**Hand-over after the customer visit: robot vacuum cleaner that also mops**

The customer sells to flats and small houses with hard floors and thin rugs. Their buyers want the daily dust, fluff and hair gone without pushing a machine, and the floor wiped in the same run. They plan 50,000 a year.

**Size and weight**
- Passes under furniture with 90 mm clear and between legs 320 mm apart.
- At most 350 mm long, ready to mop.
- At most 2.1 kg without water.

**Work**
- 11.1 V lithium supply, 15 W rated, 70 minutes a charge.
- 1,000 Pa suction; room for 300 ml of dust.
- Carries 150 ml of water, which lasts the run; wipes 200 mm wide.
- Sweeps 30 mm beyond its body, for corners.
- Drives at 0.2 m/s or more, and crosses 12 mm door sills when not mopping.

**Behaviour**
- Finds its own way round a furnished room.
- Notices furniture at a push of 3 N or less.
- Stops at stairs and when lifted.

**Handling**
- Dust is emptied from above, without turning the robot over.
- The battery comes out only with a tool.

**Fits their existing station and adapter**
- Two station contacts, 80 mm apart, 47 mm behind the robot's nose.
- Or a 5.5 x 2.1 mm barrel plug. Both give 19 V, 0.6 A.
- No charging below 0 °C or above 40 °C.

**Surroundings:** indoors, damp floors, long hair, pets.

**Our side:** we assemble and test in-house. Our suppliers cover sheet metal, die casting, plastics and rubber moulding, turning, wire and springs, textiles and foam, extrusion, circuit boards, and catalogue motors and fasteners.

## Design

### What the brief asks of the machine

The robot weighs about 1.85 kg (estimate), or 2.0 kg with water. I put the driven axle almost at the middle, so that it turns on the spot, and a caster with its swivel 100 mm ahead of it. Each wheel then carries about 7.4 N (estimate).

Power is the tightest limit. 15 W at 11.1 V is 1.35 A:

- fan 0.8 A
- two wheels at 0.13 A
- two brushes at 0.1 A
- the remaining 0.09 A for electronics

Three 2 Ah cells in series hold 22.2 Wh, which is 89 minutes at 15 W.

### Fitting everything under 90 mm

The bin sits in the middle under a lid, with the battery and caster ahead, the fan behind and a wheel on each side. Coordinates start under the body's centre, with the front at -y.

| Choice | Taken | Alternative | Why it loses |
|---|---|---|---|
| Pick-up | Two side brushes and a 74 x 19 slot | Driven roller brush | A third brush motor has only 0.09 A left, shared with the electronics |
| Finding the way | Bumper, six obstacle and three drop sensors | Rotating range finder on top | About 20 mm more: 79 + 20 = 99, over 90 |
| Water | Tank clipped on behind | Tank inside | 150 ml at 53 mm height takes 28 cm², 40 % of the bin's floor ahead of the filter; the bin falls below 300 ml |
| Cells | Three stacked in one upright row, 19.2 thick | Triangle | Needs 34 mm; between the caster's tower and the next screw post there are 28 |
| Wheel gears | Inside the hollow wheel | Beside it | The motor moves 8 mm inward, but the wheel housing is less than 2 mm from the bin well |

### Driving, and getting over a sill

A 32 mm brushed motor gives 2 mN m at 4,250 rpm. Three stages of 10 to 38 teeth give 54.9 to 1:

- **Speed:** 77 rpm on a 31 mm tyre radius is 0.25 m/s.
- **Running torque:** 2 mN m x 54.9 x 0.75 = 0.08 N m, or 2.7 N at each tyre. Accelerating 2.0 kg at 0.5 m/s² takes 1 N in all, so over 4 N is left for rugs and cloth drag.
- **Peak torque:** 0.3 N m, with the current limited to 0.4 A. Rolling over a 12 mm edge takes 7.4 N x 24.5 mm = 0.18 N m.

The wheels have torque enough for that. But the caster must climb the edge too, and the underside, 10 above the floor, slides over it, so grip is less certain: on friction alone a tyre would need 24.5 / 19 = 1.3, more than rubber can be counted on for. The tyre therefore has two staggered rows of 18 cleats to hook over the edge. The nose has a 20° ramp, and the bumper's lower edge is 15.2 up.

With the wheel blocked, a tooth of the output gear carries 0.3 N m / 9.5 mm = 32 N. This gear is acetal, 5.6 wide. The steel axle runs in two bearings about 8 mm apart, the outer one in the tyre's middle plane, so the wheel's load hardly tilts it.

Motor, gears and wheel swing on a 3 mm pin and drop 20 mm. The spring pulls about 5.8 N at 35 mm above the pin, and the tyre stands 37 mm ahead of it: 5.8 x 35 / 37 = 5.5 N. With the arm's own weight this stays below 7.4 N, so the robot rests on its upper stops. When the cloth props up the tail, the wheels follow the floor. A switch trips at 15 of the 20 mm.

### Dust path

Air goes from the slot up a duct, past a rubber flap into the bin, through sponge and pleats, then under the fan and out of twelve rear slots. The 50 mm impeller sits directly on a brushless motor. At 15,000 rpm its rim runs at 39 m/s, and 1.2 x 39² = 1,800 Pa in theory, so 1,000 Pa needs 55 % of that.

The brushes use the same pinions and cluster gears as the wheels, and turn at 137 rpm. Their tips reach 70 mm from axes 117 mm out, which is 42 mm past the bumper.

### Feeling furniture and stairs

The bumper slides back 3 mm between pegs and slots. Two sprung paddles push it forward, each with a flag in a light barrier. They trip at half stroke, at about 2 N before friction. Infrared pairs look out through one window and down through three. The front drop sensor is about 22 mm ahead of the caster roller's axle when the caster points forward, and more otherwise; stopping from 0.25 m/s in that distance takes 0.25² / 0.044 = 1.4 m/s².

### Water without a pump

Two felt wicks pass about 2 ml a minute (estimate), so the tank's 154 ml last about 77 minutes. A pump would need power and a wet connector. Barbs hold the tank with about 28 N (estimate), against 19 N that both wheels can push at peak. The cloth's front ears turn up by 18° to ride onto low edges.

### Materials and processes at 50,000 a year

| Pieces | Material | Process | What it asks of the shape |
|---|---|---|---|
| Chassis, shells, lid, bumper, cases, duct, fan scroll, tank | ABS | Injection moulding | Draft, even walls, slides for side openings |
| Bin and cover, button, sensor windows | PC | Injection moulding | Gates where nothing rubs |
| Pinions, cluster and wheel gears, paddles, gearbox covers | Acetal | Injection moulding | All teeth in one mould half |
| Wheel hubs, brush gears; impeller | PA6; PA6-GF30 | Injection moulding | Straight pull, save a shallow waist on the brush gear's square |
| Tyres, brush hubs | TPE | Moulded over hub or tufts | Splines and sleeves to grip |
| Wheel axle | 11SMnPb30 | Turned, knurled, nickel plated | Steps in one chucking |
| Caster stem | C10C steel | Cold headed | Plain head; the groove is cut afterwards |
| Charging pads | Brass C260 | Stamped, nickel plated | Legs folded inside the chassis |
| Springs | Spring steel, stainless steel | Coiled | Hooks or closed ends |
| Seals, flap, wicks, cloth | Foam, EPDM, felt, fabric | Die cut | Flat outlines |
| Tank plugs | Silicone | Pressed in a shut mould | Parting in the head's rim |
| Boards | FR4 | Reflow soldered | Plugs at the edges |

Motors, pack, switches, sockets, pins, magnets and screws are bought.

### Leads and charging

Every lead plugs into one main board, and there each kind fits only sockets of its own pin-out. The wheel leads have slack for the swing, and the pack's lead has a loop that reaches out of the hatch. The charger gives 0.67 A and reads the pack's thermistor, so it charges only from 0 to 40 °C.

### Building and servicing it

1. Fit pads, socket, switch, caster, drop sensors and duct to the chassis.
2. Lay in the greased wheel drives, screw down their housings and hook the springs. Add brush drives and paddles.
3. Add fan, obstacle sensors, main board and leads.
4. Put lid and keys into the top, and close it with seven screws from below. Hang the bumper and screw on its strip.
5. Fit pack, hatch, brushes and tank, and put the bin in past the open lid.

The user lifts out the bin, pulls off the brushes and tank, and changes the pack through two screws.

### Check against the brief

| Target | Verdict |
|---|---|
| 90 high, 320 wide, 350 long | Met: 79 over the lid's finger lip, 290, 316 with tank; the bristles bend |
| 2.1 kg | Met: about 1.85 kg (estimate) |
| 15 W, 70 minutes | Met by calculation: 89 minutes from a new pack |
| 1,000 Pa | To be tested |
| 300 ml dust | Met: about 350 ml ahead of the filter |
| 150 ml water | Met by calculation: about 154 ml (estimate). A tank 3 mm shorter would hold about 147 ml, 3 too few; the last 3 mm, about 200 x 11 x 3, add 6.6 ml. The margin is small, so the first moulded tanks must be measured; if they hold too little, the tank must grow rearward, where 34 mm are free |
| Water lasts the run | To be tested |
| Wipes 200 mm | Met: 235 inside the cloth's binding |
| 30 mm beyond the body | Met: 42, on the diagonal |
| 0.2 m/s | Met at 11.1 V: 0.25. At 9 V, near the end of a charge, it is just under 0.25 x 9 / 11.1 = 0.20, so the robot must stop work at a higher voltage |
| 12 mm sill | To be tested: the wheels' torque suffices, but the underside slides over the sill and the caster must climb it. If the cleats don't hook, the tyre needs deeper ones or a larger radius |
| 3 N push | About 2 N calculated for a push from ahead; to be tested, above all from the side; above 3 N, the paddles need softer springs |
| Finds its way; stops at stairs | To be tested |
| Stops when lifted | To be tested; a switch trips at 15 mm of wheel drop |
| Emptying, battery access | Met: the bin lifts out under the lid; two screws hold the hatch |
| Station, plug, 0 to 40 °C | Met: pads at 80 centres, 47 behind the nose; charging takes 12.55 V x 0.67 A = 8.4 W of 11.4 W |
| Damp floors, long hair, pets | Not shown: collars keep hair from the wheels' bushes, and the brushes pull off for cleaning, but the sealing of the brush bearings has to be worked out |

Trade-offs I accept, and one point that I don't:

- Without a roller brush, heavy grit stays behind.
- Without a map, the robot crosses some places twice.
- With the tank on, it takes only lower sills.
- Not accepted, but open: the wicks have no valve, so the tank should come off after a run. Left on, it can make a puddle to slip on, so before release the flow must be made to shut off by itself whenever the robot stops. This need is missed: the model has no such shut-off. Closing the bleed plug's air hole should starve the wicks, but it has to be worked out what moves the closure without a lead to the tank, how tight it stays, and how much water still runs out.
- There is no rear skid. The robot would rock back at about 1.5 m/s² (estimate), so acceleration is held to 0.5.
- There is no brake; gear friction and shorted motors stop it.
- Left and right leads of one kind have the same plug, but none reaches the other side's socket: a wheel's lead, the longest of them, is about 100 mm long and would need over 150.

design.py (build123d, millimetres) builds the pieces and their assembly, and ends with product, the parts list, where each made piece names the folder of its shop programs. Its other words: bodies: what moves as one, the first standing still; joins: how the copies of a body hold; joints: a tree, each at 0 in the pose drawn; stops: copies that meet at the end of a range; couples: gears, screws, belts and cables; followers: pushed along until they touch; rolls: how it runs on the floor; springs: their two ends; cables: drawn only; order: each copy with the way it comes from, and how far; show: about six seconds of the product at work; along: threaded on before the wire is fixed; bends: pressed aside as the other moves; limbs: a latch, tab or flap that bends as part of its piece; yearly: how many are made in a year; spec: the ratings, loads, sizes and flows of such a product; drives: what moves each axis; tools: tool points with their payload. Part 1 of 3:

FILE: design.py
"""Robot vacuum and mop with two side brushes, a suction slot and a clip-on water tank. The front is -y, the robot's left is +x."""
import math
from functools import cache

from build123d import *


CUT, KEEP = Mode.SUBTRACT, Mode.INTERSECT
SIDES = (1, -1)  # left, right
WALL, DRAFT, RIB_DRAFT = 2.5, 1, 0.6
SHUT_OFF, GATE_SINK = 3, 0.6  # lean of faces along which steel shuts on steel; depth of a pocket for a gate's vestige
PILOT_S, CLEAR_S, BOSS_S = 1.7, 2.4, 5  # for tapping screws 2.2
PILOT_L, CLEAR_L, BOSS_L = 2.3, 3.2, 6  # for tapping screws 2.9

# Chassis
FLOOR, LEDGE, STEP, FRONT_TOP, RIM = 10, 18.5, 20, 30, 62  # heights
FLOOR_TOP, ROOT, CORNER = FLOOR + WALL, FLOOR + 1, 1.2
BODY_R, FRONT_R, FLOOR_R, FLOOR_Y = 142, 134.2, 129.5, -1
WAIST, WAIST_SLOPE = (128, 2), 0.55  # where the rear body steps out behind the bumper
FLAT_R, FLAT_Y, CONE_SLOPE = 108, -8, 0.22
RAMP, RAMP_TOP, RAMP_RUN = 3, 15.4, 16  # the nose rides up a step of 15, at 20 degrees
STEP_Y = 77
DISH, DISH_R, DISH_TOP = (89, -72), 29, 16
MOUTH_Y, MOUTH_L, MOUTH_W, MOUTH_END, MOUTH_BEVEL = -20.5, 74, 19, 6.5, 0.8
LABEL_Y, LABEL, GATE_Y = 27, (65, 35.5), 25
WELLS = [(0, -41.5), (63, -108), (-63, -108), (128.3, 12), (-128.3, 12)]
WELLS += [(85, 95), (-85, 95)]  # under the tank
WELL_D, WELL_TOP = 7.6, 46
PAD_AT, PAD, PAD_Z, PAD_T, PAD_LEG = (40, -98), (21.5, 12.5), 9.6, 0.5, 4
VENT_X, VENT_Z, VENT = (-25.5, -8.5, 8.5, 25.5), (37, 44, 51), (13, 3)
PORT_ANGLE, PORT_Z, PORT_R = 61, 36, 140  # charge socket on the right; master switch opposite it
RIB_T, PILLAR = 1.8, (43.5, 57.5)  # a pillar of the front wall stands between these angles
RIBS = [((0, -41.5), (58, -36), 44), ((58, -41.5), (112, -41.5), 22.5), ((58, -36), (58, -90), 44), ((58, -90), (63, -108), 44), ((23.5, -111), (60, -111), 28),  # from, to, height
        ((39, -62), (77, -71), 22.5), ((86, -61.5), (86, -41.5), 22.5), ((47, 78.5), (47, 133), 58), ((47, 78.5), (117.5, 78.5), 58),
        ((70, 78.5), (70, 122.5), 56), ((100, 78.5), (100, 99.5), 56), ((117.5, 26), (139, 26), 23), ((117.5, 45), (133.5, 45), 23),
        ((88, 49), (88, 78.5), 23), ((47, 110), (70, 110), 56), ((47, 94), (70, 94), 56)]

# Battery bay and hatch
HATCH = [(42.3, -48, 2), (42.3, -77, 2), (20, -84, 2)]
HATCH_T, HATCH_SCREW, HATCH_SEAT, TAB_X, TAB_W = 2, (18.5, -79), 13.5, 25, 8
BAY_X, BAY_Y, BAY_TOP, BAY_FLOOR = 40, (-72, -51), 46, 14.2
PACK, PACK_Y = (69, 19.2, 56), sum(BAY_Y) / 2  # three 18650 cells in a row, sleeved
PACK_PLUG = (-PACK[0] / 2 - 2.25, 3.5, 5)  # on the pack's end, within a finger's reach of the hatch

# Caster
CASTER_Y, CASTER_R, CASTER_TOP, STEM_TOP = -102, 24, 36.3, 45
TURRET_R, TURRET_TOP, TRAIL, ROLLER_R, ROLLER_W = 22, 30.5, 8.5, 13.5, 22

# Gear train of wheels and brushes: three stages of 10 to 38; z runs from the motor's face to the output
MODULE, Z_SMALL, Z_BIG, SHIFT, BACKLASH = 0.5, 10, 38, 0.4, 0.05
STAGE = Z_BIG / Z_SMALL
CENTRES = MODULE * (Z_SMALL + Z_BIG) / 2
SHAFT_A, SHAFT_B = [(CENTRES * math.cos(math.radians(a)), CENTRES * math.sin(math.radians(a))) for a in (60, 120)]
CASE_WALL, CASE_R, CASE_DEPTH, COVER_T, BUSH_END, JOURNAL = 1.5, 11.3, 13, 2, 17.5, 10
GEAR_A, GEAR_B, GEAR_OUT, PINION_W, BIG_W, OUT_W = 1.8, 4.7, 7.1, 2.3, 2, 5.6
CLUSTER_A, CLUSTER_B, BRIDGE_TOP = 4.6, 8.1, 6.8  # lengths of the cluster gears; top of the bridge over the pinion
WEB_GATE = 4.5  # radius at which the cluster gears are gated
CASE_EARS = [(16.5, -2.6), (-16.5, -2.6)]
SHAFT_D, PRESS_D, END_PLAY = 2, 1.97, 0.15  # motor shafts and gear pins, and their holes; pins and pinions are also shut in endwise
WHEEL_PIN, BRUSH_PIN = 16, 14  # lengths of the layshafts
FLAT, FLAT_START = 0.6, 0.3  # a motor shaft's flat from its axis, and how far inside the hub it starts
MOTOR_BOSS, MOTOR_HOLES = 6.5, [(8.5 * math.cos(math.radians(a)), 8.5 * math.sin(math.radians(a))) for a in (150, 330)]

# Drive wheels
TYRE_R, TYRE_W, TYRE_X, CLEATS, AXLE_Y = 31, 14, 101, 18, -2
HUB_R, WEB, HUB_BOSS_R = 27.3, (17.6, 19.4), 5
AXLE_D, AXLE_Z = (2, 4, 4.9, 6, 7.5), (GEAR_B + 0.1, GEAR_OUT, 11.5, 15.65, 20.2, 21)  # inner journal, gear's seat, outer journal, hub's seat, head
RUNNING, KNURL_GRIP, AXLE_CHAMFER = 0.1, 0.08, 0.2  # play of the axle in its two bearings, interference of its two seats, lead-in of each step
MOTOR_X, SEAM, ARM_END, DRUM_R = 94, -10.5, -24.5, 19.5
PIVOT_Y, PIVOT_Z, DROP = 35, 22, 30
HORN_TIP, HORN_T, HOOK_Y = (44, 57), 2.5, -17.5  # (y, z) of the spring's eye on the arm, and its hook on the housing
SPRING_ENDS = (HOOK_Y - 2.5, HORN_TIP[0] - 0.5)  # y of the spring's loops: one lies round the hook's post, the other goes through the eye
LOBES = [(19, -12), (16, 15.5)]
OPENING = [(67.5, -22.5), (96, -22.5), (96, -35), (116, -35), (116, 38), (93.6, 38), (93.6, 31), (67.5, 31)]
WELL_X, WELL_Y, COLLAR_TOP, HOUSING_WALL = (67, 93, 116.5), (-35.5, -23, 48), 23.6, 2.2
EARS, EAR_T, EAR_END = {(80, -29): 180, (76, 54): 0, (100, 54): 0, (122.5, -10): -90}, 3, 3.8  # they stand round the wheel's load; place, and turn
LIFT_AT, LEAD_GRIP = (85, PIVOT_Y), (77, 8, 61)
CAM_R, CAM_ANGLES = 27.5, (-7, 16.5, 28)  # the lift switch's cam, behind the vertical over the pivot: its land, then its ramp
LIFT_SWITCH, LIFT_PRESSED, LIFT_SPARE = (5.8, 12.8, 6.5), 1.8, 0.7  # body; stroke that is used, and that is left
ROOF = TYRE_R + DRUM_R
HORN_X = MOTOR_X + ARM_END + HORN_T / 2

# Side brushes
BRUSH_AT, BRUSH_ANGLES = (90.3, -74.5), {1: 55, -1: 90}
BRUSH_HUB_R, HUB_HALF, SLEEVE_R, TIP_R = 11.5, 2.1, 18.5, 70
TUFT_Z, TUFT_SLANT, SQUARE_END = 12, 15, 11.1  # the tufts leave the hub aimed 4 below the floor
BRUSH_FACE, SQUARE = 38.5, 4  # height of the motor's face, and the drive square
BRUSH_SEAT = BRUSH_FACE - CASE_DEPTH - COVER_T

# Bumper
BUMPER_R, STRIP_R, STRIP_Z, BUMPER_Z, BUMPER_END, TRAVEL = 145, 133.5, 15.2, 18.2, [(133.5, -0.5), (145, 3)], 3
STRIP_SCREW_R, STRIP_SCREW_ANGLES = 140, (16.7, 48.8, 84.3)
WINDOW_Z, WINDOW_ANGLE, WINDOW_R = (40, 50), 79, 143.4
PEG, PEG_D, BUMPER_BOSS_TOP, FLANGE_Z = (121, -64.5), 3.6, 27, 69
PADDLE_AT, PADDLE_Z = (24.7, -128), 31
NOSE, FLAG, PADDLE_SPRING = 54, (16, 16), (50, -126.5, -112, 34.5)  # spring: x, y of its ends, z

# Infrared sensors
DROP_WINDOW, DROP_Z, DROPS = (25, 7.4), STRIP_Z, [((0, -132.3), 0), ((124, -33), 76), ((-124, -33), 104)]
DROP_PAIR, DROP_LEAD = 3.2, -8.9  # emitter and receiver stand close, so that their cones meet on the floor
DIVIDER, PANE_T, PANE_SEAT, PANE_LEDGE = 1.4, 1.2, DROP_Z + 1.5, 0.8  # a wall of the black chassis parts the two; each has a pane of its own
EYE_R, EYE_ANGLES, EYE_Z, SHROUD_H, SMALL_PCB = 130.4, (38, 63), 40, 7.5, 1.2

# Top
TOP, DECK, LID_R, LID_T, RING_R = 78, 74, 125, 3, 131
SEAM_Y, TAB_Y, TAB_R, KEY_Y, KEY = -64.5, -76.5, 24.6, -91.5, (17, 46.5)
HINGE_X, HINGE_Y, HINGE_Z, LID_OPEN = 54, -76, 73.5, 93.5
NECK_R, NECK_T, NECK_WALL = 12.6, 14, 4
PIN_REACH = NECK_T / 2 + 5
FASCIA_BOSSES = [(s * x, y) for s in SIDES for x, y in ((HINGE_X - 12, -69), (HINGE_X + 12, -69), (24, -113))]  # a screw on each side of the lid's necks
FASCIA_SEAT, BUTTON_PLAY = 69.5, 0.4
MAGNETS, MAGNET_Z, MAGNET_GAP = [(42, 106), (-42, 106)], TOP - LID_T - 3, 0.6
KEY_PITCH, KEY_BOARD_Z, KEY_SCREW_X, KEY_TRAVEL, KEY_LEAD = 23, 65.3, 10, 0.3, (9, -102)

# Air path
BIN_X, BIN_Y, BIN_TOP, BIN_WALL, BIN_GAP, GASKET_T = 59.6, (-6.9, 72.7), 68, 2, 2, 3
BIN_GATE = (0, 50)
BIN_KEY = 14  # one corner of bin and well is cut off, so that the bin goes in one way only
INLET, OUTLET, FLAP_OPEN = (24, 29, 42), (22, 28, 34.8), 70  # ports: half width, sill, head
FILTER_X, FILTER_Y, FILTER_Z, FILTER_RIM, GUIDE_LEAN = 53.5, 56.5, (15.8, 64.5), 2.2, 0.5
SEAL_GAP, FILTER_SLACK, FILTER_KEY_Z, FILTER_GRIP = 2.1, 1.3, 33, (35.6, 13)  # the seal's squeezed height; room in the guides; the key's height; the grip's width and reach
FILTER_DEPTH = BIN_Y[1] - BIN_WALL - SEAL_GAP - FILTER_Y  # at its foot
CATCH_W, CATCH_Z, DUCT_EAR, DUCT_SEAT = 18, BIN_TOP - 11, 42.5, 19.5
FAN_Y, IMPELLER_R, BLADES, SCROLL_R, SCROLL_STEP = 109, 25, 9, 26, 1.2
THROAT_X, TONGUE_EDGE, SCROLL_END = 38, 16, 22  # the scroll opens to 13 beside the impeller, and to 22 at its outlet
PLENUM_Z, SCROLL_Z, FAN_FACE, FAN_EARS = 24.5, (36, 38, 49), 52.4, [(-39, -15), (39, -15), (-31, 17)]
IMPELLER_HUB, EYELET_H = (41.5, 48), 5.4

# Tank and cloth
TANK_Z, TANK_SEAM, TANK_TOP, TANK_WALL = 4, 13, 19.8, 2
TANK_ARC, TANK_TIP, TANK_X, TIP_Z = (-2, 164), (125, 46), 118, 8.5  # arcs: y of the centre, radius
FILLER_Y, BLEED_Y, WICK_AT, TANK_GATE_Y = 153.5, 162, (48, 103), 112
TONGUE_X, SOCKET_Y, TONGUE_W, TONGUE_T = 75, 65, 15.4, 3.5
BAFFLES = [(14, 141), (36, 143), (62, 134), (84, 122), (102, 108)]  # x, and y of the rear end
HOOK_TAPES = [((0, 90), 0), ((0, 138), 0), ((80, 114), -33), ((-80, 114), 33)]
CLOTH_T, BINDING, TAPE, TAPE_T = 3, 3.5, (40, 12), 1  # hooks and loops are 2 thick when shut
EAR_Y, EAR_RISE, EAR_TAPE, EAR_TAPE_AT = 75, 18, (28, 8), (92, 68.5)  # the cloth's ears turn up from there like skis, and lift the tank onto a sill
WICK_Z, WICK_T = CLOTH_T - 0.6, 5  # the wicks press into the cloth
LAND, LIP_GAP, DIRECTOR = 1, 0.08, (0.5, 0.35)  # the welded seam; foot and height of its energy director
BARB, BARB_BACK = 0.9, 52  # height of the tongues' barbs, and slope of their holding face: the tank pulls out with about 28 N

# Main board
BOARD_Z, BOARD_T = 50, 1.6
BOARD = [(41.5, -78, 2), (41.5, -30, 2), (74, -30, 2), (74, -94, 2), (54, -101, 2), (50, -119, 2)]
BOARD_SCREWS = [(58, -36), (-58, -36), (58, -90), (-58, -90)]
SERIES = {  # JST headers: pitch, length beyond the end pins, width, height, height with the plug, amperes a contact
    "ZH": (1.5, 3, 3.5, 4.5, 5.6, 1), "PH": (2, 3.9, 4.5, 6, 8, 2), "XH": (2.5, 4.9, 5.75, 7, 9.8, 3)}
PLUGS = {  # series and pins; each kind of lead has its own, so a lead fits only sockets of its pin-out
    "Two-pin plug": ("PH", 2), "Three-pin plug": ("PH", 3), "Four-pin plug": ("PH", 4), "Five-pin plug": ("PH", 5), "Six-pin plug": ("PH", 6),
    "Lift plug": ("ZH", 2), "Dock plug": ("ZH", 3), "Key plug": ("ZH", 5), "Fan plug": ("XH", 2), "Pack plug": ("XH", 5)}
SOCKETS = {  # plug, place, turn
    "left wheel": ("Six-pin plug", (70.5, -45), 90), "right wheel": ("Six-pin plug", (-70.5, -45), -90),
    "left lift": ("Lift plug", (70.5, -56), 90), "right lift": ("Lift plug", (-70.5, -56), -90),
    "left drop": ("Three-pin plug", (70.5, -65), 90), "right drop": ("Three-pin plug", (-70.5, -65), -90),
    "left brush": ("Two-pin plug", (70.5, -74), 90), "right brush": ("Two-pin plug", (-70.5, -74), -90),
    "left eyes": ("Five-pin plug", (70.5, -85.5), 90), "right eyes": ("Five-pin plug", (-70.5, -85.5), -90),
    "fan": ("Fan plug", (45.5, -35.5), 90), "jack": ("Dock plug", (-45.5, -34.2), -90),
    "switch": ("Four-pin plug", (45.5, -45.5), 90), "battery": ("Pack plug", (-45.5, -45.8), -90),
    "left pad": ("Dock plug", (45.5, -57.4), 90), "right pad": ("Dock plug", (-45.5, -57.4), -90),
    "front drop": ("Three-pin plug", (-12, -115), 0), "keys": ("Key plug", (26, -82), 0)}


# Outlines and features that the pieces share

def polar(radius, angle):
    """A place at that angle from straight ahead, towards the left."""
    return radius * math.sin(math.radians(angle)), -radius * math.cos(math.radians(angle))


def pair(x, y):
    return [(x, y), (-x, y)]


def symmetric(points):
    return [*points, *((-p[0], *p[1:]) for p in reversed(points) if p[0])]


def disc(radius, *places):
    with BuildSketch() as s, Locations(*(places or [(0, 0)])):
        Circle(radius)
    return s.sketch


def pad(w, h, r=0, at=(0, 0), turn=0):
    with BuildSketch() as s, Locations(at):
        if 2 * r >= min(w, h):
            SlotOverall(max(w, h), min(w, h), rotation=turn + 90 * (h > w))
        elif r:
            RectangleRounded(w, h, r, rotation=turn)
        else:
            Rectangle(w, h, rotation=turn)
    return s.sketch


def span(x0, x1, y0, y1, r=0):
    return pad(abs(x1 - x0), abs(y1 - y0), r, ((x0 + x1) / 2, (y0 + y1) / 2))


def outline(points, r=0):
    """A polygon; a third number rounds that corner."""
    if sum(a[0] * b[1] - a[1] * b[0] for a, b in zip(points, [*points[1:], points[0]])) < 0:
        points = points[::-1]
    with BuildSketch() as s:
        Polygon(*(p[:2] for p in points), align=None)
        for p in points:
            if radius := (p[2] if len(p) > 2 else r):
                fillet(s.vertices().sort_by_distance((*p[:2], 0))[0], radius)
    return s.sketch


def grown(sketch, by):
    with BuildSketch() as s:
        add(sketch)
        offset(amount=by)
    return s.sketch


def rise(sketch, z0, z1, draft=DRAFT, mode=Mode.ADD, plane=Plane.XY):
    """Extrudes the sketch from z0 to z1; it shrinks on the way by the draft, or grows if that is negative."""
    base, way, solids = plane.offset(z0), plane.z_dir * (z1 - z0), []
    for face in (f for part in (sketch if isinstance(sketch, list) else [sketch]) for f in part.faces()):
        solid = Solid.extrude(base * face, way)
        walls = [f for f in solid.faces() if abs(f.normal_at().dot(plane.z_dir)) < 0.5]
        solids.append(solid.draft(walls, Plane(base.origin, z_dir=way), draft) if draft else solid)
    add(solids, mode=mode)


def round_at(builder, z, radius):
    """Rounds the corners that the last feature made at that height."""
    fillet(builder.edges(Select.LAST).filter_by_position(Axis.Z, z - 0.01, z + 0.01), radius)


def sharp_edges(solid):
    """Its edges round which two faces turn outward by more than 55 degrees: on a room, the inside corners of the walls round it."""
    beside, sharp = {}, ShapeList()
    for face in solid.faces():
        for edge in face.edges():
            beside.setdefault(edge, []).append(face.normal_at(edge @ 0.5))
    for edge, (a, *others) in beside.items():
        if others and a.get_angle(others[0]) > 55 and not solid.is_inside(edge @ 0.5 + (a - others[0]) * 0.1):
            sharp.append(edge)
    return sharp


def bosses(places, d, root, tip, mode=Mode.ADD):
    """Round posts, d across at the tip."""
    rise(disc(d / 2, *places), tip, root, -RIB_DRAFT, mode)


def holes(places, d, mouth, end, lead=0.3):
    """Cored holes with a lead-in at the mouth."""
    inward = math.copysign(lead, end - mouth)
    with Locations(*places):
        turned([(0, mouth), (d / 2 + lead, mouth), (d / 2, mouth + inward), (d / 2, end), (0, end)], CUT)


def stepped_holes(places, d, mouth, grip, end):
    """Holes that hold their size as far as grip, and taper on from there."""
    holes(places, d, mouth, grip)
    with Locations(*places):
        turned([(0, grip), (d / 2, grip), (0.4 * d, end), (0, end)], CUT)


def turned(profile, mode=Mode.ADD):
    """Revolves a profile of (radius, z) about z."""
    add(Solid.revolve(Plane.XZ * outline(profile).face(), 360, Axis.Z), mode=mode)


def facing(angle):
    """An upright plane whose normal points outward at that angle from straight ahead; its y is up."""
    x, y = polar(1, angle)
    return Plane((0, 0, 0), x_dir=(-y, x, 0), z_dir=(x, y, 0))


FRONT, REAR, ACROSS = facing(0), facing(180), Plane.YZ
JACK_SIDE, SWITCH_SIDE = facing(180 + PORT_ANGLE), facing(180 - PORT_ANGLE)
EYES = [(place, math.degrees(math.atan2(place[0], -place[1]))) for s in SIDES
        for place in [(s * PADDLE_AT[0], PADDLE_AT[1]), *(polar(EYE_R, s * a) for a in EYE_ANGLES)]]
STRIP_SCREWS = [polar(STRIP_SCREW_R, s * a) for s in SIDES for a in STRIP_SCREW_ANGLES]


def wheel_frame(side):
    return Plane((side * MOTOR_X, AXLE_Y, TYRE_R), x_dir=(0, side, 0), z_dir=(side, 0, 0)).location


def brush_frame(side):
    """The gear train hangs below its motor, with its layshafts towards the robot's centre."""
    x, y = side * BRUSH_AT[0], BRUSH_AT[1]
    return Plane((x, y, BRUSH_FACE), x_dir=(y, -x, 0), z_dir=(0, 0, -1)).location


BRUSH_EARS = [tuple((brush_frame(s) * Pos(*ear)).position)[:2] for s in SIDES for ear in CASE_EARS]
FAN_SCREWS = [(x, FAN_Y + y) for x, y in FAN_EARS]


# Chassis

def behind_waist(inset=0):
    x, y = WAIST[0], WAIST[1] + inset * math.hypot(1, WAIST_SLOPE)
    return outline(symmetric([(x - 12, y - 12 * WAIST_SLOPE), (x + 32, y + 32 * WAIST_SLOPE), (x + 32, 180)]))


def body_plan(inset):
    return disc(FRONT_R - inset) + (disc(BODY_R - inset) & behind_waist(inset))


def mouth(grow=0):
    """The suction slot: two flat arcs between round ends."""
    x, half = MOUTH_L / 2 - MOUTH_END, MOUTH_W / 2
    big = (x * x + half * half - MOUTH_END ** 2) / (2 * (half - MOUTH_END))
    k = (MOUTH_END + grow) / (big - MOUTH_END)
    tx, ty = x * (1 + k), (big - half) * k
    with BuildSketch() as s:
        with BuildLine():
            for way in SIDES:
                ThreePointArc((way * tx, way * ty), (0, way * (half + grow)), (-way * tx, way * ty))
                ThreePointArc((way * tx, -ty), (way * (MOUTH_L / 2 + grow), 0), (way * tx, ty))
        make_face()
    return Pos(0, MOUTH_Y) * s.sketch


def wheel_well(side, grow=0):
    (x0, x1, x2), (y0, y1, y2) = WELL_X, WELL_Y
    corners = [(x0 - grow, y1 - grow), (x1 - grow, y1 - grow), (x1 - grow, y0 - grow), (x2 + grow, y0 - grow), (x2 + grow, y2 + grow), (x0 - grow, y2 + grow)]
    return outline([(side * x, y, 1.5 + (HOUSING_WALL - grow if k == 1 else grow)) for k, (x, y) in enumerate(corners)])


def wheel_openings():
    return [outline([(s * x, y) for x, y in OPENING], 2) for s in SIDES]


def drop_windows(grow=0):
    return [pad(DROP_WINDOW[0] + 2 * grow, DROP_WINDOW[1] + 2 * grow, 1.5 + grow, at, turn) for at, turn in DROPS]


def drop_halves(inset=0):
    """The two openings of each drop window, with the divider between them."""
    x, y = (v / 2 - inset for v in DROP_WINDOW)
    return [Pos(*at) * Rot(0, 0, turn) * span(s * DIVIDER / 2, s * x, -y, y, 1) for at, turn in DROPS for s in SIDES]


def shape_underside(inset):
    """Cuts the cone, the nose's ramp, the ledge over the bumper strip, the tank's step and the brush dishes."""
    with Locations((0, FLAT_Y, inset)):
        turned([(0, FLOOR), (FLAT_R, FLOOR, 60), (FLAT_R + 60, FLOOR + 60 * CONE_SLOPE), (FLAT_R + 60, -9), (0, -9)], CUT)
    with Locations((0, FLOOR_Y + RAMP, inset)):
        crest = FLOOR_R + RAMP
        turned([(crest - RAMP_RUN, FLOOR - 0.5), (crest, RAMP_TOP), (170, RAMP_TOP), (170, -9), (crest - RAMP_RUN, -9)], CUT)
    ahead = disc(170) - behind_waist(inset - 0.3) - disc(FLOOR_R - inset, (0, FLOOR_Y))
    rise(ahead, LEDGE + inset, 0, -DRAFT, CUT)
    with BuildPart() as step:
        rise(span(-160, 160, STEP_Y - inset, 180), STEP + inset, 0, -DRAFT)
        round_at(step, STEP + inset, 0.8)
    add(step.part, mode=CUT)
    with Locations(*((x, y, inset) for x, y in pair(*DISH))):
        edge = DISH_R + inset / 2
        turned([(0, DISH_TOP), (edge - 9, DISH_TOP, 14), (edge + 1.5, FLOOR - 1), (0, FLOOR - 1)], CUT)


@cache
def chassis_room(inset):
    with BuildPart() as p:
        rise(body_plan(inset + 0.5), FLOOR, RIM + 2, -RIB_DRAFT)
        shape_underside(inset)
    return p.part


def chassis_hollow():
    """The room inside, with the wheels' collars standing in it; the corners of floor, step, ledge, walls and collars are rounded."""
    with BuildPart() as p:
        add(chassis_room(WALL))
        edges = sharp_edges(p.part)
        rear = edges.filter_by_position(Axis.Y, WAIST[1] + 8, BODY_R).filter_by_position(Axis.Z, FLOOR, RIM)
        front = edges.filter_by_position(Axis.Y, -BODY_R, 0).filter_by(lambda edge: edge.length > 40)
        fillet(rear + front, CORNER)
        rise([wheel_well(s, HOUSING_WALL) - wheel_well(s) for s in SIDES], ROOT, COLLAR_TOP, RIB_DRAFT, CUT)
        fillet(p.edges(Select.LAST).filter_by(lambda edge: edge.bounding_box().max.Z < STEP), CORNER)
        rise(wheel_openings(), FLOOR_TOP, COLLAR_TOP, 0)
    return p.part


def cut_vents(reach, mode=CUT):
    rise([pad(*VENT, 1.5, (x, z)) for x in VENT_X for z in VENT_Z], BODY_R - 9, reach, -DRAFT, mode, REAR)


def cut_tank_sockets(reach, mode=CUT):
    slots = [pad(TONGUE_W + 0.2, TONGUE_T + 0.3, 0, at) for at in pair(TONGUE_X, TANK_SEAM + TONGUE_T / 2)]
    rise(slots, SOCKET_Y - 1, reach, -RIB_DRAFT, mode, REAR)


def cut_tab_windows():
    """The hatch's tabs pass under the bay's rear wall."""
    windows = [span(x - TAB_W / 2 - 0.5, x + TAB_W / 2 + 0.5, BAY_Y[1] - 1, HATCH[0][1] + 0.3) for x in (TAB_X, -TAB_X)]
    rise(windows, ROOT, BAY_FLOOR, 0, CUT)
    rise(windows, BAY_FLOOR, BAY_FLOOR + 3, SHUT_OFF, CUT)


def cut_port(side, reach, mode=CUT):
    """The seat of a KCD1 rocker (19 x 12.7) on the left, or of the socket (M8) on the right; a slide along x forms it, so its edges run aslant."""
    slant, panel = 1.1, facing(180 - side * PORT_ANGLE).offset(PORT_R)
    recess, (w, h, r) = (pad(18, 22, 1), (12.7, 19, 0)) if side > 0 else (disc(6.2), (8.2, 8.2, 4.1))
    for sketch, length in ((recess, reach), (pad(w + slant, h, r, (-side * slant / 2, 0)), -3.5)):
        add(Solid.extrude(panel * (Pos(0, PORT_Z) * sketch).face(), (side * length, 0, 0)), mode=mode)


def stiffeners():
    with BuildPart() as p:
        for (x0, y0), (x1, y1), top in RIBS:
            rise([pad(math.hypot(x1 - x0, y1 - y0), RIB_T, 0, (s * (x0 + x1) / 2, (y0 + y1) / 2), s * math.degrees(math.atan2(y1 - y0, x1 - x0))) for s in SIDES], ROOT, top, RIB_DRAFT)
    return p.part


def make_chassis():
    caster, bay, hatch = [(0, CASTER_Y)], span(-BAY_X, BAY_X, *BAY_Y, 2), outline(symmetric(HATCH))
    spring_x, _, seat_y, spring_z = PADDLE_SPRING
    with BuildPart() as p:
        rise(body_plan(0), FLOOR - 1, RIM, RIB_DRAFT)
        add(chassis_hollow(), mode=CUT)
        pillars = [outline([(0, 0), *(polar(170, s * a) for a in PILLAR)]) for s in SIDES]
        rise((disc(160) - disc(120)) & span(-170, 170, -170, -16) - pillars, FRONT_TOP, RIM + 1, -2, CUT)  # the sensors look over the front wall
        with BuildPart():  # towers, bosses and ribs inside
            rise(disc(CASTER_R + WALL, *caster), ROOT, CASTER_TOP + WALL)
            bosses(caster, 8.5, CASTER_TOP, STEM_TOP)
            bosses(pair(16, CASTER_Y - 8), 3.5, CASTER_TOP + 1, BOARD_Z)
            rise(grown(hatch, 2.2), ROOT, BAY_FLOOR, 3)
            rise(grown(bay, 2), ROOT, BAY_TOP, RIB_DRAFT)
            bosses(pair(*HATCH_SCREW), 11, ROOT, HATCH_SEAT + 2.2)
            bosses(pair(*HATCH_SCREW), BOSS_S, ROOT, HATCH_SEAT + 8.5)
            bosses(WELLS, WELL_D + 3, ROOT, WELL_TOP + WALL + 1.5)
            rise([pad(9, 4, 0, (s * 130.6, 7.8), s * 29) for s in SIDES], ROOT, WELL_TOP, RIB_DRAFT)  # these join two wells to the wall
            rise(span(-2.5, 2.5, BAY_Y[1] + 1, WELLS[0][1]), ROOT, STEP + 2, RIB_DRAFT)  # and this one to the bay
            rise([span(s * x0, s * x1, PIVOT_Y - 3.6, PIVOT_Y + 3.6) for s in SIDES for x0, x1 in ((65.5, 69.3), (114.5, 119.2))], ROOT, COLLAR_TOP, RIB_DRAFT)
            bosses([q for ear in EARS for q in pair(*ear)], BOSS_L, ROOT, COLLAR_TOP)
            rise([Pos(s * x, y) * Rot(0, 0, s * turn) * span(-1.5, 1.5, -4.6, 0) for (x, y), turn in EARS.items() for s in SIDES], ROOT, COLLAR_TOP, RIB_DRAFT)  # these join them to the collars
            bosses(pair(*BRUSH_AT), 29.4, ROOT, BRUSH_SEAT)
            bosses(BRUSH_EARS, BOSS_S, ROOT, BRUSH_SEAT)
            bosses(pair(DUCT_EAR, MOUTH_Y), BOSS_S, ROOT, DUCT_SEAT)
            bosses(BOARD_SCREWS, BOSS_L - 0.2, ROOT, BOARD_Z)
            bosses(FAN_SCREWS, BOSS_S, ROOT, SCROLL_Z[0] - 1.5)
            bosses(pair(*PADDLE_AT), 9, ROOT, PADDLE_Z)
            bosses([at for at, _ in EYES], BOSS_S, ROOT, EYE_Z + 1)
            rise([Pos(*at) * Rot(0, 0, turn) * span(-3, 3, -3, -1.9) for at, turn in EYES], EYE_Z, EYE_Z + 1, 0, CUT)  # a flat clocks each shroud
            for x in (spring_x, -spring_x):
                rise(span(x - 4.4, x + 4.4, seat_y - 4, seat_y + 2) - span(x - 2.6, x + 2.6, seat_y - 5, seat_y), ROOT, spring_z + 3.5, RIB_DRAFT)
                rise(span(x - 1, x + 1, seat_y - 4, seat_y + 1), ROOT, spring_z - 2.6, RIB_DRAFT)
            rise([pad(TONGUE_W + 4.4, STEP_Y - SOCKET_Y, 0, at) for at in pair(TONGUE_X, (SOCKET_Y + STEP_Y) / 2)], ROOT, TANK_SEAM + TONGUE_T + 2.2)
            add(stiffeners())
            rise([pad(22, 2.4, 0, polar(PORT_R - 0.8, 180 - s * PORT_ANGLE), -s * PORT_ANGLE) for s in SIDES], ROOT, PORT_Z + 14, RIB_DRAFT)
        shape_underside(0)
        for end in (DROP_Z, COLLAR_TOP + SMALL_PCB):
            rise(drop_windows(1.3), LEDGE + 1, end, DRAFT)
        rise([pad(PAD[0] + 5.5, PAD[1] + 6.5, 2, at) for at in pair(*PAD_AT)], PAD_Z, FLOOR_TOP, -45)
        rise(outline([(STEP_Y - 6, FLOOR - 0.5), (STEP_Y + 1, FLOOR + 1.3), (STEP_Y + 1, FLOOR - 0.5)]), -62, 62, 0, CUT, ACROSS)  # the heel slides when the robot rocks back
        # Lugs over the bumper strip; the slots of two are the bumper's stops
        rise([pad(10, 11, 2, polar(133, s * 27), s * 27) & disc(150) - disc(131.5) for s in SIDES], LEDGE, LEDGE + WALL, 0)
        rise([pad(15, 8, 2, polar(136.5, s * 62.6), s * 62.6) for s in SIDES], LEDGE, LEDGE + WALL, 0)
        rise([pad(PEG_D + 0.4, PEG_D + TRAVEL, 3, (x, y + TRAVEL / 2)) for x, y in pair(*PEG)], LEDGE, LEDGE + WALL, 0, CUT)
        with BuildPart(mode=CUT) as recesses:  # openings and recesses of the underside
            rise(disc(CASTER_R, *caster), FLOOR - 1, CASTER_TOP, DRAFT)
            round_at(recesses, CASTER_TOP, CORNER)
            rise(grown(hatch, 0.3), FLOOR - 1, FLOOR + HATCH_T, 0)
            rise(disc(4.2, *pair(*HATCH_SCREW)), FLOOR, HATCH_SEAT, 0)
            rise(bay - [pad(2 * (BAY_X - PACK[0] / 2 - 0.7), 1.6, 0, at) for at in pair(BAY_X, PACK_Y - 3.5)], ROOT, BAY_TOP + 1, RIB_DRAFT)  # ribs centre the pack
            rise(disc(WELL_D / 2, *WELLS), FLOOR - 1, WELL_TOP, RIB_DRAFT)
            rise(disc(2.9, *pair(*PADDLE_AT)), FLOOR, PADDLE_Z - 2.2, DRAFT)
            rise(mouth(), FLOOR, FLOOR_TOP + 0.1, 0)
            loft([Pos(0, 0, FLOOR) * mouth(MOUTH_BEVEL), Pos(0, 0, FLOOR + MOUTH_BEVEL) * mouth()])
            rise(wheel_openings(), FLOOR - 1, LEDGE - 3, 0)
            rise([span(s * 93.4, s * 97, -25.3, -22) for s in SIDES], FLOOR - 1, FLOOR_TOP + 1, 0)  # room for the dropped gear case
            rise(drop_windows(), DROP_Z, FLOOR, 0)
            rise(drop_halves(), DROP_Z, PANE_SEAT, 0)
            rise(drop_halves(PANE_LEDGE), PANE_SEAT, COLLAR_TOP, -RIB_DRAFT)  # a pane stops under this, and the board on top of it
            rise(drop_windows(), COLLAR_TOP, FRONT_TOP + 1, -DRAFT)
            rise([span(s * WELL_X[1], s * (WELL_X[2] + HOUSING_WALL + 0.8), WELL_Y[0] - HOUSING_WALL - 0.3, WELL_Y[1]) for s in SIDES], COLLAR_TOP, FRONT_TOP, 0)  # room for the wheel housings
            rise(disc(BRUSH_HUB_R + 1, *pair(*BRUSH_AT)), FLOOR, BRUSH_SEAT - 2.3, DRAFT)
            rise(pad(*LABEL, 2, (0, LABEL_Y)), FLOOR, FLOOR + 0.7, 0)
            rise(disc(3.2, (0, GATE_Y)), FLOOR, FLOOR + 1.1, 0)
            rise([pad(1, PAD_LEG + 0.4, 0, (x + s * (PAD[0] - PAD_T + 0.5) / 2, y)) for x, y in pair(*PAD_AT) for s in SIDES], PAD_Z, FLOOR_TOP + 1, 0)
            # Pockets for the vestiges of the bin's gate and the tank top's, which slides in along its own; cradles of the pivot pins
            rise(disc(4.5, BIN_GATE), FLOOR_TOP, FLOOR_TOP - GATE_SINK, 45)
            rise(span(-4, 4, TANK_GATE_Y - 4, TANK_GATE_Y + 22, 4), STEP, TANK_TOP + GATE_SINK, 45)
            for s in SIDES:
                rise(pad(3.2, 8, 2, (PIVOT_Y, PIVOT_Z + 2.4)), s * 66.3, s * 117.7, 0, plane=ACROSS)
        rise(disc(1.9, (0, GATE_Y)), FLOOR + 1.1, PAD_Z, 0)
        cut_tab_windows()
        # Bores and pilot holes
        holes(caster, 4.2, CASTER_TOP, STEM_TOP)
        holes(pair(*BRUSH_AT), JOURNAL + 3.6, BRUSH_SEAT, BRUSH_SEAT - 2.3)
        holes(WELLS, CLEAR_L, WELL_TOP, WELL_TOP + WALL)
        holes(WELLS, BOSS_L + 0.4, WELL_TOP + WALL + 1.5, WELL_TOP + WALL)
        holes(pair(*HATCH_SCREW), PILOT_S, HATCH_SEAT, HATCH_SEAT + 7)
        holes([q for ear in EARS for q in pair(*ear)], PILOT_L, COLLAR_TOP, COLLAR_TOP - 8)
        holes(BRUSH_EARS, PILOT_S, BRUSH_SEAT, DISH_TOP + 1.3)
        holes(pair(DUCT_EAR, MOUTH_Y), PILOT_S, DUCT_SEAT, FLOOR_TOP)
        stepped_holes(BOARD_SCREWS, PILOT_L, BOARD_Z, BOARD_Z - 8.5, BOARD_Z - 22)
        holes(FAN_SCREWS, PILOT_S, SCROLL_Z[0] - 1.5, STEP + WALL, 0.15)
        holes([at for at, _ in EYES], PILOT_S, EYE_Z + 1, PADDLE_Z)
        cut_vents(BODY_R + 2)
        for s in SIDES:
            cut_port(s, 6)
        cut_tank_sockets(STEP_Y + 1)
    return p.part


def make_battery_hatch():
    edge = HATCH[0][1]
    with BuildPart() as p:
        rise(outline(symmetric(HATCH)) - disc(CASTER_R, (0, CASTER_Y)), FLOOR, FLOOR + HATCH_T, 0)
        rise(disc(4, *pair(*HATCH_SCREW)), FLOOR + HATCH_T, HATCH_SEAT, 0)
        holes(pair(*HATCH_SCREW), 5, FLOOR, FLOOR + 2)
        holes(pair(*HATCH_SCREW), CLEAR_S, FLOOR + 2, HATCH_SEAT, 0.1)
        for x in (TAB_X, -TAB_X):  # tabs hook over the floor
            hook = [(edge - 2.2, FLOOR + 1), (edge, FLOOR + 1), (edge, FLOOR + HATCH_T), (edge + 0.15, BAY_FLOOR + 0.1), (edge + 1.8, BAY_FLOOR + 0.1), (edge + 1.8, BAY_FLOOR + 1.3), (edge - 1.6, BAY_FLOOR + 1.5)]
            rise(outline(hook), x - TAB_W / 2, x + TAB_W / 2, 0, plane=ACROSS)
    return p.part


def make_charging_pad(folded=True):
    """A plate with two legs that pass through the floor and are folded over inside."""
    half, t, reach, fold = PAD[0] / 2 + PAD_T, PAD_T, FLOOR_TOP - PAD_Z, 3
    with BuildPart() as p:
        if folded:
            leg = [(half, -t, 2 * t), (half, reach + t, 1.2 * t), (half - t - fold, reach + t), (half - t - fold, reach), (half - t, reach, 0.2 * t), (half - t, 0, t)]
        else:
            leg = [(half, -t, 2 * t), (half, reach + fold + 0.4 * t), (half - t, reach + fold + 0.4 * t), (half - t, 0, t)]
        rise(outline([(0, -t), *leg, (0, 0)]), -PAD_LEG / 2, PAD_LEG / 2, 0, plane=Plane.XZ)
        mirror(about=Plane.YZ)
        rise(pad(PAD[0] - 2 * t, PAD[1], 1), -t, 0, 0)
    return p.part


# Bumper

def ahead_of_bumper_ends():
    (x0, y0), (x1, y1) = BUMPER_END
    return outline(symmetric([(2 * x0 - x1, 2 * y0 - y1), (2 * x1 - x0, 2 * y1 - y0), (2 * x1 - x0, -160)]))


def window_sector(angle):
    return outline([(0, 0), polar(220, angle), (220, -220), (-220, -220), polar(220, -angle)])


def cut_window_seat(reach, mode=CUT):
    """A rebate for the window, and five slots behind it."""
    z0, z1 = WINDOW_Z
    with BuildPart() as seat:
        turned([(WINDOW_R, z0 - 0.1), (reach, z0 - 0.1 - 0.06 * (reach - WINDOW_R)), (reach, z1 + 0.1 + 0.06 * (reach - WINDOW_R)), (WINDOW_R, z1 + 0.1)])
        rise(window_sector(WINDOW_ANGLE + 0.1), 0, TOP, 0, KEEP)
    with BuildPart() as slots:
        turned([(141, z0 + 2.2), (WINDOW_R + 0.5, z0 + 2), (WINDOW_R + 0.5, z1 - 2), (141, z1 - 2.2)])
        rise(window_sector(WINDOW_ANGLE - 1) - span(48, 60, -150, 0) - span(-48, -60, -150, 0) - span(98, 104, -150, 0) - span(-98, -104, -150, 0), 0, TOP, 0, KEEP)
    add([seat.part, slots.part], mode=mode)


def bumper_inside(inset=0):
    """The inner face's profile, from the lower edge to the flange."""
    return [(BUMPER_R - 2.3 + inset, BUMPER_Z), (BUMPER_R - 2.9 + inset, FLANGE_Z - 2 + inset, 2.3), (BUMPER_R - 4.8 + inset, FLANGE_Z - 0.1 + inset), (FRONT_R, FLANGE_Z + 2 + inset)]


def make_bumper():
    with BuildPart() as p:
        turned([(BUMPER_R, BUMPER_Z), (BUMPER_R - 0.6, FLANGE_Z, 7), (FRONT_R + 0.6, DECK - 0.85), (FRONT_R, DECK - 1.3), *bumper_inside()[::-1]])
        with BuildPart():  # it slides on five runners under the flange
            turned([(FRONT_R + 0.1, FLANGE_Z), (BUMPER_R - 4, FLANGE_Z), (FRONT_R + 0.1, FLANGE_Z + 2.6)])
            rise([span(x - 0.7, x + 0.7, -150, 0) for x in (0, 60, -60, 110, -110)], FLANGE_Z, TOP, 0, KEEP)
        rise(ahead_of_bumper_ends(), BUMPER_Z - 1, TOP, RIB_DRAFT, KEEP)
        bosses(STRIP_SCREWS, BOSS_S, BUMPER_BOSS_TOP, BUMPER_Z)
        for s in SIDES:
            rise([pad(3, 2, 0, polar(STRIP_SCREW_R + 2.6, s * a), s * a) for a in STRIP_SCREW_ANGLES], BUMPER_BOSS_TOP, BUMPER_Z, RIB_DRAFT)
        holes(STRIP_SCREWS, PILOT_S, BUMPER_Z, BUMPER_BOSS_TOP - 1.5)
        cut_window_seat(BUMPER_R + 2)
    return p.part


def make_bumper_window():
    z0, z1 = WINDOW_Z
    shelf = z0 + 2.4
    with BuildPart() as p:
        turned([(WINDOW_R + 0.1, z0), (WINDOW_R + 1.7, z0), (WINDOW_R + 1.8, shelf + 0.6), (WINDOW_R + 1.7, z1), (WINDOW_R + 0.1, z1), (WINDOW_R, shelf + 0.6)])
        rise(window_sector(WINDOW_ANGLE), z0, z1, 0, KEEP)
        rise((disc(WINDOW_R + 0.8) - disc(138.8)) & (window_sector(WINDOW_ANGLE - 1.3) - window_sector(69)), shelf, shelf + 1.2, 0)  # locating shelves
    return p.part


def make_bumper_strip():
    with BuildPart() as p:
        turned([(STRIP_R, STRIP_Z), (BUMPER_R, STRIP_Z, 1.2), (BUMPER_R, BUMPER_Z), (STRIP_R, BUMPER_Z)])
        rise(ahead_of_bumper_ends(), STRIP_Z, BUMPER_Z, 0, KEEP)
        notches = [pad(35, 20, 2, (0, -130.5)), *(outline([(s * 120, -15), (s * 137.4, -16.5, 2), (s * 134.8, -35, 60), (s * 129.5, -52, 2), (s * 115, -52)]) for s in SIDES)]
        rise(notches, STRIP_Z, BUMPER_Z, 0, CUT)  # for the drop sensors
        with Locations(*pair(*DISH)):
            turned([(0, STRIP_Z), (22, STRIP_Z), (20, STRIP_Z + 1.2), (20, BUMPER_Z), (0, BUMPER_Z)], CUT)
        rise(disc(PEG_D / 2, *pair(*PEG)), BUMPER_Z, LEDGE + WALL - 0.3, 0)
        rise(span(-6, 6, 0.6 - BUMPER_R, -STRIP_R, 1), BUMPER_Z - GATE_SINK, BUMPER_Z, 0, CUT)  # a pocket for the vestige of the bumper's gate
        rise(disc(2.3, *STRIP_SCREWS), STRIP_Z, STRIP_Z + 1.8, 0, CUT)
        rise(disc(CLEAR_S / 2, *STRIP_SCREWS), STRIP_Z, BUMPER_Z, 0, CUT)
    return p.part


def make_paddle(side):
    """Its nose lies on the bumper, and its flag stands in a light barrier."""
    (px, py), (spring_x, spring_y, _, spring_z) = PADDLE_AT, PADDLE_SPRING
    nose = (NOSE - px, -math.sqrt((BUMPER_R - 2.5 - 2.5) ** 2 - NOSE ** 2) - py)
    back, z = spring_y - py, spring_z - PADDLE_Z
    with BuildPart() as p:
        arm = disc(4.8) + span(0, nose[0], back - 3.4, back) + disc(2.5, nose) + pad(3, FLAG[1] + 1, 0, (FLAG[0] - 3, FLAG[1] / 2 + 0.5)) + pad(5, 3, 0, (FLAG[0] - 1.5, FLAG[1]), 0)
        rise(arm, z, z + 3, DRAFT)
        rise(arm, z, 0, DRAFT)
        rise(disc(4.2), z, EYE_Z - PADDLE_Z - 0.2)
        rise(pad(2.2, 1.6, 0, FLAG, -45) & arm, z, BOARD_Z - PADDLE_Z - 4.5, RIB_DRAFT)  # it clears the beam at half the stroke
        rise(disc(1.7, (px - spring_x, z)), back - 1, back + 3, 3, plane=REAR)
        holes([(0, 0)], BOSS_S + 0.5, 0, EYE_Z - PADDLE_Z)
        if side < 0:
            mirror(about=Plane.YZ, mode=Mode.REPLACE)
    return p.part


# Top

def shell_body(inset, bottom):
    ledge = FLANGE_Z - 0.3 - inset
    with BuildPart() as rear:
        turned([(120, bottom), (BODY_R - 0.5 - inset, bottom), (BODY_R - 0.7 - inset, FLANGE_Z + 0.4 - 0.65 * inset, 7 - inset), (RING_R - 0.8 - inset / 4, DECK - 0.1 - inset), (120, DECK - 0.1 - inset)])
        rise(behind_waist(inset + 0.6), RIM - 2, TOP, DRAFT, KEEP)
    with BuildPart() as p:
        turned([(0, bottom), (136.2 - inset, bottom), (136 - inset, ledge), (RING_R + 0.2 - 0.8 * inset, ledge), (RING_R - 0.8 * inset, DECK - inset), (0, DECK - inset)])
        add(rear.part)
    return p.part


def bin_plan(grow=0, lengthwise=0):
    x, front, rear, key = BIN_X + grow, BIN_Y[0] - grow - lengthwise, BIN_Y[1] + grow + lengthwise, BIN_KEY + grow * (2 - math.sqrt(2))
    return outline([(-x, front), (x - key, front), (x, front + key), (x, rear), (-x, rear)], max(6 + grow, 1))


def cut_bin_well(top, mode=CUT):
    catches = span(-CATCH_W / 2 - 1, CATCH_W / 2 + 1, BIN_Y[0] - BIN_GAP - 0.8, BIN_Y[1] + BIN_GAP + 0.8)
    rise(bin_plan(0.8, BIN_GAP - 0.8) + catches, FLOOR_TOP, top, -DRAFT, mode)


def cut_well_windows(mode=CUT):
    """Openings of the bin well for the duct, the fan and the chassis' step."""
    rise(span(-MOUTH_L / 2 - 3, MOUTH_L / 2 + 3, BIN_Y[0] - 6, BIN_Y[0]), INLET[2] + 6, FLOOR, -SHUT_OFF, mode)
    rise(span(-29, 29, BIN_Y[1], BIN_Y[1] + 6), SCROLL_Z[1] + 0.6, FLOOR, -SHUT_OFF, mode)
    rise(span(-70, 70, BIN_Y[1] - 6, BIN_Y[1] + 6), STEP + WALL + 0.4, FLOOR, -SHUT_OFF, mode)


def ring_groove(grow=0):
    return disc(RING_R - 2 + grow) - disc(RING_R - 3.7 - grow) - disc(5 - grow, *WELLS[1:]) - disc(14 - grow, (0, LID_R - 1))

def make_top_shell():
    under, finger, cross = DECK - WALL, [(0, LID_R - 1)], -54.8
    with BuildPart() as p:
        add(shell_body(0, RIM))
        turned([(LID_R + 0.5, DECK), (LID_R + 0.7, TOP - 0.9), (LID_R + 1.2, TOP - 0.4), (RING_R - 0.2, TOP - 0.4, 1.5), (RING_R, DECK)])
        add(shell_body(WALL, RIM - 1), mode=CUT)
        rise(ring_groove(), under - 1, TOP - 2.4, DRAFT, CUT)
        rise(disc(12.2, *finger), under + 0.5, under - 2, DRAFT)
        rise(disc(10, *finger), TOP, under, 3, CUT)
        # Locating lip, bosses, bin well, ribs and seats under the lid
        rise((disc(BODY_R - 2.7) - disc(BODY_R - 4.3)) & span(-150, 150, 16, 150), RIM + 4.5, RIM - 2.5, RIB_DRAFT)
        bosses(WELLS, BOSS_L, under + 1, WELL_TOP + WALL)
        stepped_holes(WELLS, PILOT_L, WELL_TOP + WALL, WELL_TOP + WALL + 7.5, under)
        rise(bin_plan(3.2, BIN_GAP - 0.8), FLOOR_TOP + 0.4, under + 1, -DRAFT)
        round_at(p, under, CORNER)
        ribs = [span(s * (BIN_X - BIN_KEY), s * (math.sqrt(126 ** 2 - y * y)), y - 0.8, y + 0.8) for s in SIDES for y in (-2, 36, 64)]
        ribs += [span(s * x - 0.8, s * x + 0.8, y0, y1) for s in SIDES for x, y0, y1 in ((20, BAY_Y[0], BIN_Y[0] - 3.5), (HINGE_X, cross, BIN_Y[0] + BIN_KEY), (55, BIN_Y[1] + 3.5, 113), (108, cross, 64))]
        ribs += [pad(220, 1.6, 0, (0, cross))]
        rise(ribs, under + 0.5, FLOOR + HATCH_T + PACK[2] + 0.3, DRAFT)
        cut_bin_well(TOP)
        rise(bin_plan(2.8, BIN_GAP - 0.8), DECK, DECK - 1.1, 45, CUT)  # leads the gaskets in
        cut_well_windows()
        for x in (HINGE_X, -HINGE_X):
            rise(pad(NECK_T + 14, 8, 1, (x, HINGE_Y)), under + 0.5, under - 1.4, 0)
            rise(span(x - NECK_T / 2 - 0.3, x + NECK_T / 2 + 0.3, HINGE_Y - 6.5, HINGE_Y + NECK_R + NECK_WALL + 0.8), under - 2, DECK, 0, CUT)
            rise(pad(3.3, 6, 2, (HINGE_Y, HINGE_Z + 1.35)), x - PIN_REACH - 0.3, x + PIN_REACH + 0.3, 0, CUT, ACROSS)
        bosses(FASCIA_BOSSES, BOSS_S + 3.6, under + 0.5, FASCIA_SEAT - 1.8)
        rise(disc(BOSS_S / 2 + 0.2, *FASCIA_BOSSES), FASCIA_SEAT, DECK, -DRAFT, CUT)
        holes(FASCIA_BOSSES, CLEAR_S, FASCIA_SEAT - 1.8, FASCIA_SEAT, 0.1)
        bosses(pair(KEY_SCREW_X, KEY_Y), BOSS_S, under + 0.5, KEY_BOARD_Z + SMALL_PCB)
        holes(pair(KEY_SCREW_X, KEY_Y), PILOT_S, KEY_BOARD_Z + SMALL_PCB, DECK - 1.2)
        holes([(0, KEY_Y + k * KEY_PITCH / 2) for k in (-1, 0, 1)], 3.5, DECK, under)
        seat = MAGNET_Z - MAGNET_GAP
        bosses(MAGNETS, 11, under + 0.5, seat - 4.8)
        holes(MAGNETS, 9.6, DECK, MAGNET_Z - 0.3)
        holes(MAGNETS, 6.1, MAGNET_Z - 0.3, seat - 3)
    return p.part


def make_fascia():
    with BuildPart() as p:
        rise((disc(LID_R) & span(-130, 130, -130, SEAM_Y)) + disc(TAB_R, (0, TAB_Y)), TOP - 2, TOP, 0)
        rise(pad(KEY[0] + 0.5, KEY[1] + 0.5, 9, (0, KEY_Y)), TOP - 2, TOP, 0, CUT)
        chamfer(p.edges().group_by(Axis.Z)[-1], 0.7)
        # Rim, bosses, and the pads that keep the lid's pins down
        rise((disc(LID_R) - disc(LID_R - 1.5)) & span(-130, 130, -130, SEAM_Y - 1), TOP - 2, DECK, 0)
        bosses(FASCIA_BOSSES, BOSS_S, TOP - 2, FASCIA_SEAT)
        stepped_holes(FASCIA_BOSSES, PILOT_S, FASCIA_SEAT, FASCIA_SEAT + 3, TOP - 2)
        rise([pad(4, 3, 0, (s * HINGE_X + k * (PIN_REACH - 2), HINGE_Y)) for s in SIDES for k in SIDES], TOP - 2, HINGE_Z + 1.65, 0)
    return p.part


def neck_blades(sketch):
    """The sketch, in y and z about the hinge, as two drafted blades."""
    with BuildPart() as p:
        rise(Pos(HINGE_Y, HINGE_Z) * sketch, -HINGE_X - NECK_T, HINGE_X + NECK_T, 0, plane=ACROSS)
        rise([pad(NECK_T, 60, 0, (x, HINGE_Y)) for x in (HINGE_X, -HINGE_X)], TOP, 50, SHUT_OFF, KEEP)
    return p.part


def make_lid():
    edge, under, outer = HINGE_Y + NECK_R, TOP - LID_T, NECK_R + NECK_WALL
    with BuildPart() as p:
        rise((disc(LID_R) & span(-130, 130, edge, 130)) - disc(TAB_R + 0.9, (0, TAB_Y)), under, TOP, 0)
        chamfer(p.edges().group_by(Axis.Z)[-1], 0.4)
        with BuildPart() as lip:  # finger lip
            rise(outline([(LID_R - 15, TOP - 0.2), (LID_R, TOP + 1), (LID_R, TOP - 1), (LID_R - 15, TOP - 1)]), -12, 12, 0, plane=ACROSS)
            rise(pad(22, 30, 3, (0, LID_R - 10)) & disc(LID_R - 0.6), TOP - 1, TOP + 2, 20, KEEP)
        # Rim, ribs, magnet seats and swan-neck hinges
        rise((disc(LID_R) - disc(LID_R - 1.5)) & span(-130, 130, edge + 4, LID_R - 1.6), under, DECK, 0)
        rise([span(x - 0.7, x + 0.7, edge + 14, 90) for x in (-75, -25, 25, 75)] + [span(-100, 100, y - 0.7, y + 0.7) for y in (-30, 20, 60)], under, DECK + 0.3, 0)
        rise(disc(4.5, *MAGNETS) - disc(3.05, *MAGNETS), under, MAGNET_Z, 0)
        neck = ((disc(outer) - disc(NECK_R)) & span(-2.6, 20, -20, 0)) + outline([(NECK_R, 0), (outer, 0), (outer + 0.1, 3), (NECK_R, 3)])
        stop = DECK - WALL - HINGE_Z  # a toe on each neck comes up under the deck; pushed on from there, the robot tips at 7 to 9 N
        neck += Rot(0, 0, -LID_OPEN) * outline([(NECK_R, stop + 1), (outer + 0.1, stop + 1), (outer + 0.2, stop), (outer + 3, stop), (outer + 2.8, stop - 2.4), (NECK_R + 2, stop - 2.8)])
        add(neck_blades(neck + disc(2, (-0.4, 0)) + outline([(-2.4, 0), (1.6, 0), (1.75, -NECK_R - 2), (-2.6, -NECK_R - 2)])))
        for x in (HINGE_X, -HINGE_X):
            rise(disc(1.5, (HINGE_Y, HINGE_Z)), x - PIN_REACH, x + PIN_REACH, 0, plane=ACROSS)
    return p.part


def make_button():
    """It rests on its two switches, clear of the fascia; under a hard push its flange lands on the deck."""
    flange = TOP - 2 - BUTTON_PLAY
    with BuildPart() as p:
        rise(pad(*KEY, 9), flange, TOP, 0)
        fillet(p.edges().group_by(Axis.Z)[-1], 0.5)
        # Flange, two plungers and the light pipe
        rise(pad(KEY[0] + 3.5, KEY[1] + 3.5, 11), flange, flange - 1.1, 0)
        rise(pad(KEY[0] - 3, KEY[1] - 3, 9), flange - 1.1, TOP - 1.8, 0, CUT)
        bosses([(0, KEY_PITCH / 2), (0, -KEY_PITCH / 2)], 3, TOP - 1.8, KEY_BOARD_Z + SMALL_PCB + 5)
        bosses([(0, 0)], 3, TOP - 1.8, KEY_BOARD_Z + SMALL_PCB + 2.5)
    return p.part


# Gears and their cases

def teeth(count, shift, tip):
    """Involute teeth of 20 degrees with full round roots; one points along +x."""
    pitch, angle, step = MODULE * count / 2, math.radians(20), math.tau / count
    base, root = pitch * math.cos(angle), pitch - MODULE * (1.25 - shift)
    involute = lambda a: math.tan(a) - a
    thick = (MODULE * (math.pi / 2 + 2 * shift * math.tan(angle)) - BACKLASH) / (2 * pitch) + involute(angle)
    at = lambda r, turn: (r * math.cos(turn), r * math.sin(turn))
    flank = lambda r, way, k: at(r, k * step + way * (thick - involute(math.acos(base / r))))
    with BuildSketch() as s:
        with BuildLine():
            for k in range(count):
                for way in SIDES:
                    ThreePointArc(*(flank(r, way, k) for r in (base, (base + tip) / 2, tip)))
                Line(flank(tip, -1, k), flank(tip, 1, k))
                ThreePointArc(flank(base, 1, k), at(root, (k + 0.5) * step), flank(base, -1, k + 1))
        make_face()
    return s.sketch


SMALL_TIP, BIG_TIP = 3.1, 9.8


@cache
def small_teeth():
    return teeth(Z_SMALL, SHIFT, SMALL_TIP)


@cache
def big_teeth():
    return teeth(Z_BIG, -SHIFT, BIG_TIP)


def hexagon(across):
    with BuildSketch() as s:
        RegularPolygon(across / 2, 6, major_radius=False)
    return s.sketch


def flatted_bore(d, mouth, end):
    """The bore for a motor shaft with a flat; it stops on the flat's shoulder."""
    holes([(0, 0)], d, mouth, mouth + math.copysign(FLAT_START, end - mouth), 0.2)
    rise(disc(d / 2) & span(-2, FLAT, -2, 2), mouth, end, 0, CUT)


def make_pinion():
    with BuildPart() as p:
        rise(small_teeth(), 0, PINION_W, 0)
        flatted_bore(PRESS_D, 0, PINION_W)
    return p.part


def make_cluster_gear(length):
    with BuildPart() as p:
        rise(big_teeth(), 0, BIG_W, 0)
        rise(small_teeth(), BIG_W, length, 0)
        holes([(0, 0)], SHAFT_D + RUNNING, 0, length, 0.2)
    return p.part


def make_wheel_gear():
    """With the wheel blocked, 32 N on a tooth give 28 MPa at its root; acetal yields at 65, wet or dry."""
    face, shoulder = GEAR_OUT + OUT_W, AXLE_Z[2]
    with BuildPart() as p:
        rise(big_teeth(), GEAR_OUT, face, 0)
        rise(disc(7), face, shoulder, 0, CUT)  # the cover's bush reaches in here
        rise(disc(7) - disc(4), shoulder, shoulder - 2, 3, CUT)
        holes([(0, 0)], AXLE_D[1] - KNURL_GRIP, shoulder, GEAR_OUT)
    return p.part


def make_wheel_axle():
    """Knurled seats take the gear and the hub; it runs in the gear case's bridge and in the cover's bush, 8 apart."""
    with BuildPart() as p:
        profile = [(0, AXLE_Z[0])]
        for d, start, end in zip(AXLE_D, AXLE_Z, AXLE_Z[1:]):
            profile += [(d / 2 - AXLE_CHAMFER, start), (d / 2, start + AXLE_CHAMFER), (d / 2, end)]
        turned([*profile, (0, AXLE_Z[-1])])
    return p.part


def add_square(shrink, extra, height, mode=Mode.ADD):
    """The brush's drive square, with a waist that keeps the hub on; height turns the gear train's z into the piece's."""
    root, tip = BUSH_END + END_PLAY, BRUSH_FACE - SQUARE_END + extra
    rows = [(root, 0.2), (root + 3.5, 0.12), (root + 4.5, -0.3), (root + 5.5, 0.08), (tip, -0.03)]
    loft([Pos(0, 0, height(z)) * pad(SQUARE + more - shrink, SQUARE + more - shrink, 0.4) for z, more in rows], ruled=True, mode=mode)


def make_brush_gear():
    face = GEAR_OUT + OUT_W
    with BuildPart() as p:
        rise(big_teeth(), GEAR_OUT, face, 0)
        rise(disc(JOURNAL / 2), face, BUSH_END + END_PLAY, 0)
        add_square(0, 0, lambda z: z)
        rise(disc(3), GEAR_OUT, BUSH_END - 1.7, 2, CUT)
        rise(disc(7.2) - disc(4.8), GEAR_OUT, face - 2.2, 3, CUT)
        chamfer(p.edges().group_by(Axis.Z)[-1], 0.25)
    return p.part


def chamber(grow=0):
    return grown(outline([(0, 0), SHAFT_A, SHAFT_B]), CASE_R + grow)
